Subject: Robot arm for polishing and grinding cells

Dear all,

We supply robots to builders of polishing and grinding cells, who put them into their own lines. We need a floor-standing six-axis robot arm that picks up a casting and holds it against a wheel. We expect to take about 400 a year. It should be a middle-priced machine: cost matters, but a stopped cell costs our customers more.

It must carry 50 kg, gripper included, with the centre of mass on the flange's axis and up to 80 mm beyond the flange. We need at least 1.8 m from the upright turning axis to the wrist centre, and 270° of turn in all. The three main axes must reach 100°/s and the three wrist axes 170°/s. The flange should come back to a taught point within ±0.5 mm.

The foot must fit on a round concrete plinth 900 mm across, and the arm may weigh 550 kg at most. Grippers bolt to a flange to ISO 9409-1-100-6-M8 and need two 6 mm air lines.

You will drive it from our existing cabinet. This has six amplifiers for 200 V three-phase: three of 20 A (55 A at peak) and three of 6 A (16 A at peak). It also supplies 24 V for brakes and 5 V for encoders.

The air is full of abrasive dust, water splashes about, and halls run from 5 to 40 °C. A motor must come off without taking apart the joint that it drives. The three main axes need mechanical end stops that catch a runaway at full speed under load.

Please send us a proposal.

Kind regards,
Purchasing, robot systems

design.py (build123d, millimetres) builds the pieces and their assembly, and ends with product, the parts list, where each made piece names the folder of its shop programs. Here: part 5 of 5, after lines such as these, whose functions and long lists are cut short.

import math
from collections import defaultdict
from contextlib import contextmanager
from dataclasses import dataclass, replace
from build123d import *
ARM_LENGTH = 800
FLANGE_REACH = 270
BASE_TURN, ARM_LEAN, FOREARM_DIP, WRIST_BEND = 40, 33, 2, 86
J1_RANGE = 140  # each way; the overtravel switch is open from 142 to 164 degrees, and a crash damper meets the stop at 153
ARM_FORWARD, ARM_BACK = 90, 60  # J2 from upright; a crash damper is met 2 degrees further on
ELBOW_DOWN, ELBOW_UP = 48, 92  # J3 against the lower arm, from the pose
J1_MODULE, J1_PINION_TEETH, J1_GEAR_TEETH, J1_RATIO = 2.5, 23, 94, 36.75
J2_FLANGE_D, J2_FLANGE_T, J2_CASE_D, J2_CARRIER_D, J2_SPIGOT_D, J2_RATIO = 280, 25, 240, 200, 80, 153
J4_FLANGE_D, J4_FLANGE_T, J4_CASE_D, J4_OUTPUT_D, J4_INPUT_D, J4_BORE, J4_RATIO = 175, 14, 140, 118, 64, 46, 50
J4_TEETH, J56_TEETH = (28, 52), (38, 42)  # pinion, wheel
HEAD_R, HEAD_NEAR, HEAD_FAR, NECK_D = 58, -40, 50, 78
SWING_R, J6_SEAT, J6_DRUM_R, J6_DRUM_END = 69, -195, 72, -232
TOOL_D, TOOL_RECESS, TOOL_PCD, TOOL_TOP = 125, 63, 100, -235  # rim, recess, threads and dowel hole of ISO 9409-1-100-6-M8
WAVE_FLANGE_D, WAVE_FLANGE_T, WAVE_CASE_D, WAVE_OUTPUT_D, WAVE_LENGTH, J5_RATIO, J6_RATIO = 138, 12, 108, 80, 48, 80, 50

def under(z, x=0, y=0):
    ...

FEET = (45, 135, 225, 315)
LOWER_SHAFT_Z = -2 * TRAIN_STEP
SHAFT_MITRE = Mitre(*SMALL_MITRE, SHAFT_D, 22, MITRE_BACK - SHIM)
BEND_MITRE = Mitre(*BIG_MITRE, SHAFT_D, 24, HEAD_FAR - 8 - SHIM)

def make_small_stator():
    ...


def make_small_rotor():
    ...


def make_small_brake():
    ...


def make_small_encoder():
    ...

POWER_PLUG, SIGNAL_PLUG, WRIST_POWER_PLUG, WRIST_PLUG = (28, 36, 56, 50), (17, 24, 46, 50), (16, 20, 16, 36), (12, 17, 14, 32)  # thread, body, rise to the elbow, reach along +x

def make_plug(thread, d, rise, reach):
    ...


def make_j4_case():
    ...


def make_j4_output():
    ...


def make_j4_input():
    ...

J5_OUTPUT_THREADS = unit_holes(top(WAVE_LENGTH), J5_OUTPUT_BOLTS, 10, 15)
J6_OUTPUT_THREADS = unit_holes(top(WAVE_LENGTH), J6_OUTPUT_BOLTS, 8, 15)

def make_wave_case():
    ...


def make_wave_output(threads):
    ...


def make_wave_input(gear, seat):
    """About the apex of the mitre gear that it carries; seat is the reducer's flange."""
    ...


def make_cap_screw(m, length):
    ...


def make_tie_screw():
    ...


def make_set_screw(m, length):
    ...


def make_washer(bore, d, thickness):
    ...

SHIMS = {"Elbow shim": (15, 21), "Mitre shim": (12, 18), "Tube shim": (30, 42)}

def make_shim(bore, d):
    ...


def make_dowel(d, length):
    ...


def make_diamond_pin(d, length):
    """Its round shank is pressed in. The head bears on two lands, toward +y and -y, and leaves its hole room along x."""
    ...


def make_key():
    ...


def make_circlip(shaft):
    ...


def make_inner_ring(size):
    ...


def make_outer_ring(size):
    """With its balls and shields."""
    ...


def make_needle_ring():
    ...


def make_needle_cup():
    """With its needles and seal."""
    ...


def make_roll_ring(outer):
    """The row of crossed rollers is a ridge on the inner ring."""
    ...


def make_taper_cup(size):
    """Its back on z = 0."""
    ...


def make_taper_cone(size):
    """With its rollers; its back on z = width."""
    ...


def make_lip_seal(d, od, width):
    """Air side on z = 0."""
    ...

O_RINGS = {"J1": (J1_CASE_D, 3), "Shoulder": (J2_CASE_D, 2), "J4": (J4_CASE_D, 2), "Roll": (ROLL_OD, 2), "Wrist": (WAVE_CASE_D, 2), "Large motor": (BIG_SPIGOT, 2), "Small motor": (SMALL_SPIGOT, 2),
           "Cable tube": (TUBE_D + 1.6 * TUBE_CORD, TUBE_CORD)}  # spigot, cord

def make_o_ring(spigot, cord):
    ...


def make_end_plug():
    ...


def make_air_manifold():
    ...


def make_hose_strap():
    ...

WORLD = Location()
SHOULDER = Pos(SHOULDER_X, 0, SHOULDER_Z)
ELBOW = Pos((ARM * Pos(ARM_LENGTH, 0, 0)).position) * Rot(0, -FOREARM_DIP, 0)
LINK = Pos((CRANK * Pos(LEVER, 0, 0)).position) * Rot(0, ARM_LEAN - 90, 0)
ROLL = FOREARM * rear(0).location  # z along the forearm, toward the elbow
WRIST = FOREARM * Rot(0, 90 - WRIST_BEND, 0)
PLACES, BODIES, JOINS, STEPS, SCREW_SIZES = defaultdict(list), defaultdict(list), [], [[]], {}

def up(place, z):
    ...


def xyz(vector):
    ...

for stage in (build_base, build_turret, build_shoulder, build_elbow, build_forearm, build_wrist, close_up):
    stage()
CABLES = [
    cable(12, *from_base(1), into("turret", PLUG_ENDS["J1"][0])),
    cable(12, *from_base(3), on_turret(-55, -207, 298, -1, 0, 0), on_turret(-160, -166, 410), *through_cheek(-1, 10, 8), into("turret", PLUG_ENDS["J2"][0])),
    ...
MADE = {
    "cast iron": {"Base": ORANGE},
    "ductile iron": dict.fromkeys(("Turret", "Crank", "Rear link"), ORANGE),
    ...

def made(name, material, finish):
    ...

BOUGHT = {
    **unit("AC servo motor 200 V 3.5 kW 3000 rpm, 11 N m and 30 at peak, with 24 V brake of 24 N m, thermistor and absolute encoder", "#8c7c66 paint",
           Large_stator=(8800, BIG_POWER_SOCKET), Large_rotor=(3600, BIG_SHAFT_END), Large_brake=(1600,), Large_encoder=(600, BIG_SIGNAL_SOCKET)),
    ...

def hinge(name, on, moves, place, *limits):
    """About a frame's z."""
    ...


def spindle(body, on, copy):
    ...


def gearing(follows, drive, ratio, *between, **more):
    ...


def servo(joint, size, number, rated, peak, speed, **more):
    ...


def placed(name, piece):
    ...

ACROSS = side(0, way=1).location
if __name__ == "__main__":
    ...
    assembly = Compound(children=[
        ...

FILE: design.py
        *placed("Elbow shim", make_shim(*SHIMS["Elbow shim"])),  # Elbow shim
        *placed("Tie screw", make_tie_screw()),  # Tie screw
        *placed("Saddle washer", make_washer(13, 24, 2.5)),  # Saddle washer
        *placed("End plug", make_end_plug()),  # End plug
        *placed("Mitre shim", make_shim(*SHIMS["Mitre shim"])),  # Mitre shim
        *placed("Tube shim", make_shim(*SHIMS["Tube shim"])),  # Tube shim
        *placed("J4 case", make_j4_case()),  # J4 case
        *placed("J4 output", make_j4_output()),  # J4 output
        *placed("J4 input", make_j4_input()),  # J4 input
        *placed("J4 O-ring", make_o_ring(*O_RINGS["J4"])),  # J4 O-ring
        *placed("Roll O-ring", make_o_ring(*O_RINGS["Roll"])),  # Roll O-ring
        *placed("Key", make_key()),  # Key
        *placed("Small stator", make_small_stator()),  # Small stator
        *placed("Small rotor", make_small_rotor()),  # Small rotor
        *placed("Small brake", make_small_brake()),  # Small brake
        *placed("Small encoder", make_small_encoder()),  # Small encoder
        *placed("Small motor O-ring", make_o_ring(*O_RINGS["Small motor"])),  # Small motor O-ring
        *placed("Wrist plug", make_plug(*WRIST_PLUG)),  # Wrist plug
        *placed("Wrist power plug", make_plug(*WRIST_POWER_PLUG)),  # Wrist power plug
        *placed("Air manifold", make_air_manifold()),  # Air manifold
        *placed("J5 case", make_wave_case()),  # J5 case
        *placed("J5 output", make_wave_output(J5_OUTPUT_THREADS)),  # J5 output
        *placed("J5 input", make_wave_input(BEND_MITRE, HEAD_FAR)),  # J5 input
        *placed("Wrist O-ring", make_o_ring(*O_RINGS["Wrist"])),  # Wrist O-ring
        *placed("J6 case", make_wave_case()),  # J6 case
        *placed("J6 output", make_wave_output(J6_OUTPUT_THREADS)),  # J6 output
        *placed("J6 input", make_wave_input(SHAFT_MITRE, LOWER_SHAFT_Z - J6_SEAT)),  # J6 input
        *placed("Hose strap", make_hose_strap()),  # Hose strap
        *placed("Bearing 6001 inner", make_inner_ring("6001")),  # Bearing 6001 inner
        *placed("Bearing 6001 outer", make_outer_ring("6001")),  # Bearing 6001 outer
        *placed("Bearing 6006 inner", make_inner_ring("6006")),  # Bearing 6006 inner
        *placed("Bearing 6006 outer", make_outer_ring("6006")),  # Bearing 6006 outer
        *placed("Bearing 6801 inner", make_inner_ring("6801")),  # Bearing 6801 inner
        *placed("Bearing 6801 outer", make_outer_ring("6801")),  # Bearing 6801 outer
        *placed("Bearing 6808 inner", make_inner_ring("6808")),  # Bearing 6808 inner
        *placed("Bearing 6808 outer", make_outer_ring("6808")),  # Bearing 6808 outer
        *placed("Bearing 6811 inner", make_inner_ring("6811")),  # Bearing 6811 inner
        *placed("Bearing 6811 outer", make_outer_ring("6811")),  # Bearing 6811 outer
        *placed("Bearing 6814 inner", make_inner_ring("6814")),  # Bearing 6814 inner
        *placed("Bearing 6814 outer", make_outer_ring("6814")),  # Bearing 6814 outer
        *placed("Bearing 6830 inner", make_inner_ring("6830")),  # Bearing 6830 inner
        *placed("Bearing 6830 outer", make_outer_ring("6830")),  # Bearing 6830 outer
        *placed("Bearing 32007 cone", make_taper_cone("32007")),  # Bearing 32007 cone
        *placed("Bearing 32007 cup", make_taper_cup("32007")),  # Bearing 32007 cup
        *placed("Bearing 32010 cone", make_taper_cone("32010")),  # Bearing 32010 cone
        *placed("Bearing 32010 cup", make_taper_cup("32010")),  # Bearing 32010 cup
        *placed("Bearing needle inner", make_needle_ring()),  # Bearing needle inner
        *placed("Bearing needle outer", make_needle_cup()),  # Bearing needle outer
        *placed("Bearing roll inner", make_roll_ring(False)),  # Bearing roll inner
        *placed("Bearing roll outer", make_roll_ring(True)),  # Bearing roll outer
        *placed("Circlip 12", make_circlip(12)),  # Circlip 12
        *placed("Circlip 30", make_circlip(30)),  # Circlip 30
        *placed("Dowel 6x20", make_dowel(6, 20)),  # Dowel 6x20
        *placed("Dowel 8x20", make_dowel(8, 20)),  # Dowel 8x20
        *placed("Dowel 10x24", make_dowel(10, 24)),  # Dowel 10x24
        *placed("Diamond pin 6x16", make_diamond_pin(6, 16)),  # Diamond pin 6x16
        *placed("Diamond pin 6x20", make_diamond_pin(6, 20)),  # Diamond pin 6x20
        *placed("Diamond pin 6x30", make_diamond_pin(6, 30)),  # Diamond pin 6x30
        *placed("Diamond pin 8x20", make_diamond_pin(8, 20)),  # Diamond pin 8x20
        *placed("Diamond pin 10x24", make_diamond_pin(10, 24)),  # Diamond pin 10x24
        *placed("Screw M3x6", make_cap_screw(3, 6)),  # Screw M3x6
        *placed("Screw M4x12", make_cap_screw(4, 12)),  # Screw M4x12
        *placed("Screw M4x16", make_cap_screw(4, 16)),  # Screw M4x16
        *placed("Screw M5x12", make_cap_screw(5, 12)),  # Screw M5x12
        *placed("Screw M5x16", make_cap_screw(5, 16)),  # Screw M5x16
        *placed("Screw M5x20", make_cap_screw(5, 20)),  # Screw M5x20
        *placed("Screw M6x10", make_cap_screw(6, 10)),  # Screw M6x10
        *placed("Screw M6x12", make_cap_screw(6, 12)),  # Screw M6x12
        *placed("Screw M6x20", make_cap_screw(6, 20)),  # Screw M6x20
        *placed("Screw M6x22", make_cap_screw(6, 22)),  # Screw M6x22
        *placed("Screw M6x25", make_cap_screw(6, 25)),  # Screw M6x25
        *placed("Screw M6x35", make_cap_screw(6, 35)),  # Screw M6x35
        *placed("Screw M6x40", make_cap_screw(6, 40)),  # Screw M6x40
        *placed("Screw M6x100", make_cap_screw(6, 100)),  # Screw M6x100
        *placed("Screw M8x20", make_cap_screw(8, 20)),  # Screw M8x20
        *placed("Screw M8x30", make_cap_screw(8, 30)),  # Screw M8x30
        *placed("Screw M8x35", make_cap_screw(8, 35)),  # Screw M8x35
        *placed("Screw M10x20", make_cap_screw(10, 20)),  # Screw M10x20
        *placed("Screw M10x25", make_cap_screw(10, 25)),  # Screw M10x25
        *placed("Screw M10x30", make_cap_screw(10, 30)),  # Screw M10x30
        *placed("Screw M10x40", make_cap_screw(10, 40)),  # Screw M10x40
        *placed("Screw M10x55", make_cap_screw(10, 55)),  # Screw M10x55
        *placed("Screw M12x35", make_cap_screw(12, 35)),  # Screw M12x35
        *placed("Screw M12x60", make_cap_screw(12, 60)),  # Screw M12x60
        *placed("Screw M12x80", make_cap_screw(12, 80)),  # Screw M12x80
        *placed("Screw M12x90", make_cap_screw(12, 90)),  # Screw M12x90
        *placed("Screw M12x110", make_cap_screw(12, 110)),  # Screw M12x110
        *placed("Screw M12x160", make_cap_screw(12, 160)),  # Screw M12x160
        *placed("Seal 40x52x7", make_lip_seal(40, 52, 7)),  # Seal 40x52x7
        *placed("Seal 45x62x8", make_lip_seal(45, 62, 8)),  # Seal 45x62x8
        *placed("Seal 60x80x8", make_lip_seal(60, 80, 8)),  # Seal 60x80x8
        *placed("Seal 70x90x10", make_lip_seal(70, 90, 10)),  # Seal 70x90x10
        *placed("Seal 150x170x8", make_lip_seal(150, 170, 8)),  # Seal 150x170x8
        *placed("Set screw M4x5", make_set_screw(4, 5)),  # Set screw M4x5
        *placed("Set screw M5x6", make_set_screw(5, 6)),  # Set screw M5x6
    ])

    product = {
        "name": "Six-axis parallel-link robot, 50 kg",
        "yearly": 400,
        "pieces": {**{name: made(name, material, finish) for material, names in MADE.items() for name, finish in names.items()}, **BOUGHT},
        "bodies": dict(BODIES),
        "joins": JOINS,
        "joints": [
            hinge("turret", "base", "turret", WORLD, BASE_TURN - J1_RANGE, BASE_TURN + J1_RANGE),
            hinge("shoulder", "turret", "arm", SHOULDER * ACROSS, -ARM_FORWARD - ARM_LEAN, ARM_BACK - ARM_LEAN),
            hinge("elbow", "arm", "elbow", ELBOW * ACROSS, -ELBOW_DOWN, ELBOW_UP),
            hinge("roll", "elbow", "forearm", ROLL, -360, 360),
            hinge("bend", "forearm", "wrist", WRIST * ACROSS, WRIST_BEND - 125, WRIST_BEND + 125),
            hinge("flange", "wrist", "flange", WRIST * under(-FLANGE_REACH).location, -360, 360),
            # The crank turns by the shoulder's and the elbow's angle together, and the link on it by the elbow's, the other way
            hinge("crank", "turret", "crank", SHOULDER * ACROSS, -ARM_FORWARD - ARM_LEAN - ELBOW_DOWN, ARM_BACK - ARM_LEAN + ELBOW_UP),
            hinge("link", "crank", "link", LINK * ACROSS, -ELBOW_UP, ELBOW_DOWN),
            spindle("J1 input", "turret", "J1 input-1"),
            spindle("J1 rotor", "turret", "Large rotor-1"),
            spindle("J2 rotor", "turret", "Large rotor-2"),
            spindle("J3 rotor", "turret", "Large rotor-3"),
            spindle("J4 input", "elbow", "J4 input-1"),
            spindle("J4 rotor", "elbow", "Small rotor-1"),
            spindle("J5 input", "forearm", "J5 input-1"),
            spindle("middle tube", "forearm", "Middle tube-1"),
            spindle("J5 rotor", "elbow", "Small rotor-2"),
            spindle("J6 input", "wrist", "J6 input-1"),
            spindle("lower cross", "wrist", "Cross shaft-2"),
            spindle("idler", "wrist", "Idler-1"),
            spindle("upper cross", "forearm", "Cross shaft-1"),
            spindle("inner shaft", "forearm", "Inner shaft-1"),
            spindle("J6 rotor", "elbow", "Small rotor-3"),
        ],
        "loops": [{"between": ["link", "elbow"], "at": xyz((LINK * Pos(ARM_LENGTH, 0, 0)).position), "axis": [0, 1, 0]}],
        "couples": [
            gearing("J1 input", "turret", J1_RATIO, "J1 input-1", "J1 carrier-1", unit=True),
            gearing("J1 rotor", "J1 input", -J1_GEAR_TEETH / J1_PINION_TEETH, "Turret pinion-1", "Centre gear-1"),
            gearing("J2 rotor", "shoulder", -J2_RATIO, "Shoulder input-1", "Shoulder carrier-1", unit=True),
            gearing("J3 rotor", "crank", J2_RATIO, "Shoulder input-2", "Shoulder carrier-2", unit=True),
            gearing("J4 input", "roll", -J4_RATIO, "J4 input-1", "J4 output-1", unit=True),
            gearing("J4 rotor", "J4 input", -J4_TEETH[1] / J4_TEETH[0], "Roll pinion-1", "Roll wheel-1"),
            gearing("J5 input", "bend", -J5_RATIO, "J5 input-1", "J5 output-1", unit=True),
            gearing("middle tube", "J5 input", -1, "Tube mitre-1", "Bend mitre-1"),
            gearing("J5 rotor", "middle tube", -J56_TEETH[1] / J56_TEETH[0], "Wrist pinion-1", "Tube wheel-1"),
            gearing("J6 input", "flange", -J6_RATIO, "J6 input-1", "J6 output-1", unit=True),
            gearing("lower cross", "J6 input", -1, "Shaft mitre-3", "Shaft mitre-4"),
            gearing("idler", "lower cross", -1, "Idler-1", "Train wheel-2"),
            gearing("upper cross", "idler", -1, "Train wheel-1", "Idler-1"),
            gearing("inner shaft", "upper cross", -1, "Shaft mitre-1", "Shaft mitre-2"),
            gearing("J6 rotor", "inner shaft", -J56_TEETH[1] / J56_TEETH[0], "Wrist pinion-2", "Shaft wheel-1"),
        ],
        # With 50 kg at the flange, weight asks at most 1200 N m of J2, 780 of J3, and 150 of J4 and J5. The forearm's own moment goes
        # by link and crank to J3 and passes J2 by. The rest of each peak brings J1 to full speed in 0.4 s, and the others singly in 0.2 s.
        # The wrist's load diagram ends at 200 N m: 50 kg to 100 mm beyond the flange, 35 kg to 250 mm. Where axes start together,
        # the controller lengthens their ramps to keep J4 and J5 under their peaks.
        # Tilt at full reach: 2700 N m at rest and 6700 in the fastest lift on J1's bearings, 800 and 2500 on the forearm's.
        # A runaway of J1 brings 1200 J to a crash damper, which loads the stop with 30 kN and the reducer with 8300 N m, once.
        # One of J2 brings 400 J, and weight 180 more going forward; a damper takes that in 20 mm at 30 kN. Of these 5340 N m the reducer passes the rotor's share, 2800.
        "drives": [
            servo("turret", "Large", 1, 1150, 2900, 119),
            servo("shoulder", "Large", 2, 1400, 3500, 117),
            # It stands at the shoulder and turns the crank, whose angle is the shoulder's and the elbow's together
            servo("elbow", "Large", 3, 1400, 3500, 117, **{"with": "shoulder"}),
            servo("roll", "Small", 1, 200, 500, 190),
            servo("bend", "Small", 2, 200, 390, 200, **{"with": "roll"}),
            servo("flange", "Small", 3, 120, 280, 300, **{"with": "bend"}),  # and with the roll
        ],
        "tools": [{"on": "Tool flange-1", "at": xyz(up(WRIST, -FLANGE_REACH).position), "payload_kg": 50}],
        # Rails, all from the controller's cabinet, which holds their fuses, through the two panel sockets:
        # - 200 V three-phase from six amplifiers, each with its earth core. J1 to J3: 20 A, 55 A peak, 4 x 2.5 mm2 (three of the 12 mm cables).
        #   J4 to J6: 6 A, 16 A peak, 4 x 0.75 mm2 (the 8 mm cables). Each lead runs from its motor's power plug to a 6-pin module of its own,
        #   34 x 29 x 15, which passes every grommet and clips into the rectangular socket. No signal plug fits a power socket.
        # - 24 V, 5 A for the brakes, on two more cores of the same cables, from one output each (1 A for a large motor, 0.4 A for a small one).
        #   The cabinet's two-channel stop button opens the amplifiers' contactors and the brake outputs.
        # - 5 V, 0.9 A for the encoders, by the signal trunk to the encoder board; a 6 mm cable takes supply, data pair and thermistor on to each motor.
        # - 3.6 V, 0.3 mA from the battery, by its lead and the board, keeps the encoders' turn counts; the trunk takes its voltage to the controller.
        # - 24 V, 20 mA by trunk, board and a 4 mm lead to the J1 overtravel switch, which is an input of the stop circuit.
        # - Screens: every motor and encoder cable has one. Those of the motors end on the power socket's frame. Those of trunk and encoders are earthed
        #   in the cable entry, and go on by a pin of each plug and the board's screen net, which its four screws tie to the lid.
        # - Earth: a 6 mm2 lead from the power socket's earth terminal to the base's earth screw; the motors' earth cores serve turret and elbow.
        # The seven cables in the J1 tube are torsion cables for 360 degrees a metre. They are free for 0.94 m or more from the base's clamp to the turret's clip,
        # which is 149 degrees a metre; if their upright 0.44 m took all the twist, it would be 320.
        # The last two are air lines. The cell's hoses feed the manifold's rear ports, and their free ends wait for the gripper.
        "cables": CABLES,
        "order": STEPS[0],  # the base is anchored to the assembly stand first; the harness goes in before clips, plate and lid, and grease through the nipples at the end
        "show": [
            {"move": {"turret": -25, "shoulder": -62, "elbow": 44, "bend": 16}, "seconds": 1.3},
            {"move": {"turret": 0, "shoulder": -25, "elbow": 25, "bend": 4, "flange": 90}, "seconds": 0.8},
            {"move": {"turret": 130, "shoulder": -40, "elbow": 35, "roll": 90, "bend": 50}, "seconds": 1.5},
            {"move": {"roll": -60, "bend": 120, "flange": -270}, "seconds": 1.4},
            {"move": dict.fromkeys(("turret", "shoulder", "elbow", "roll", "bend", "flange"), 0), "seconds": 1.5},
        ],
        "stands": False,
        "mounted": ["Base-1", *(f"Anchor-{k + 1}" for k in range(len(FEET)))],
        "spec": {"grams": 460000, "volts": 200, "mates": [["Tool flange-1", f"PCD {TOOL_PCD}"]]},
    }
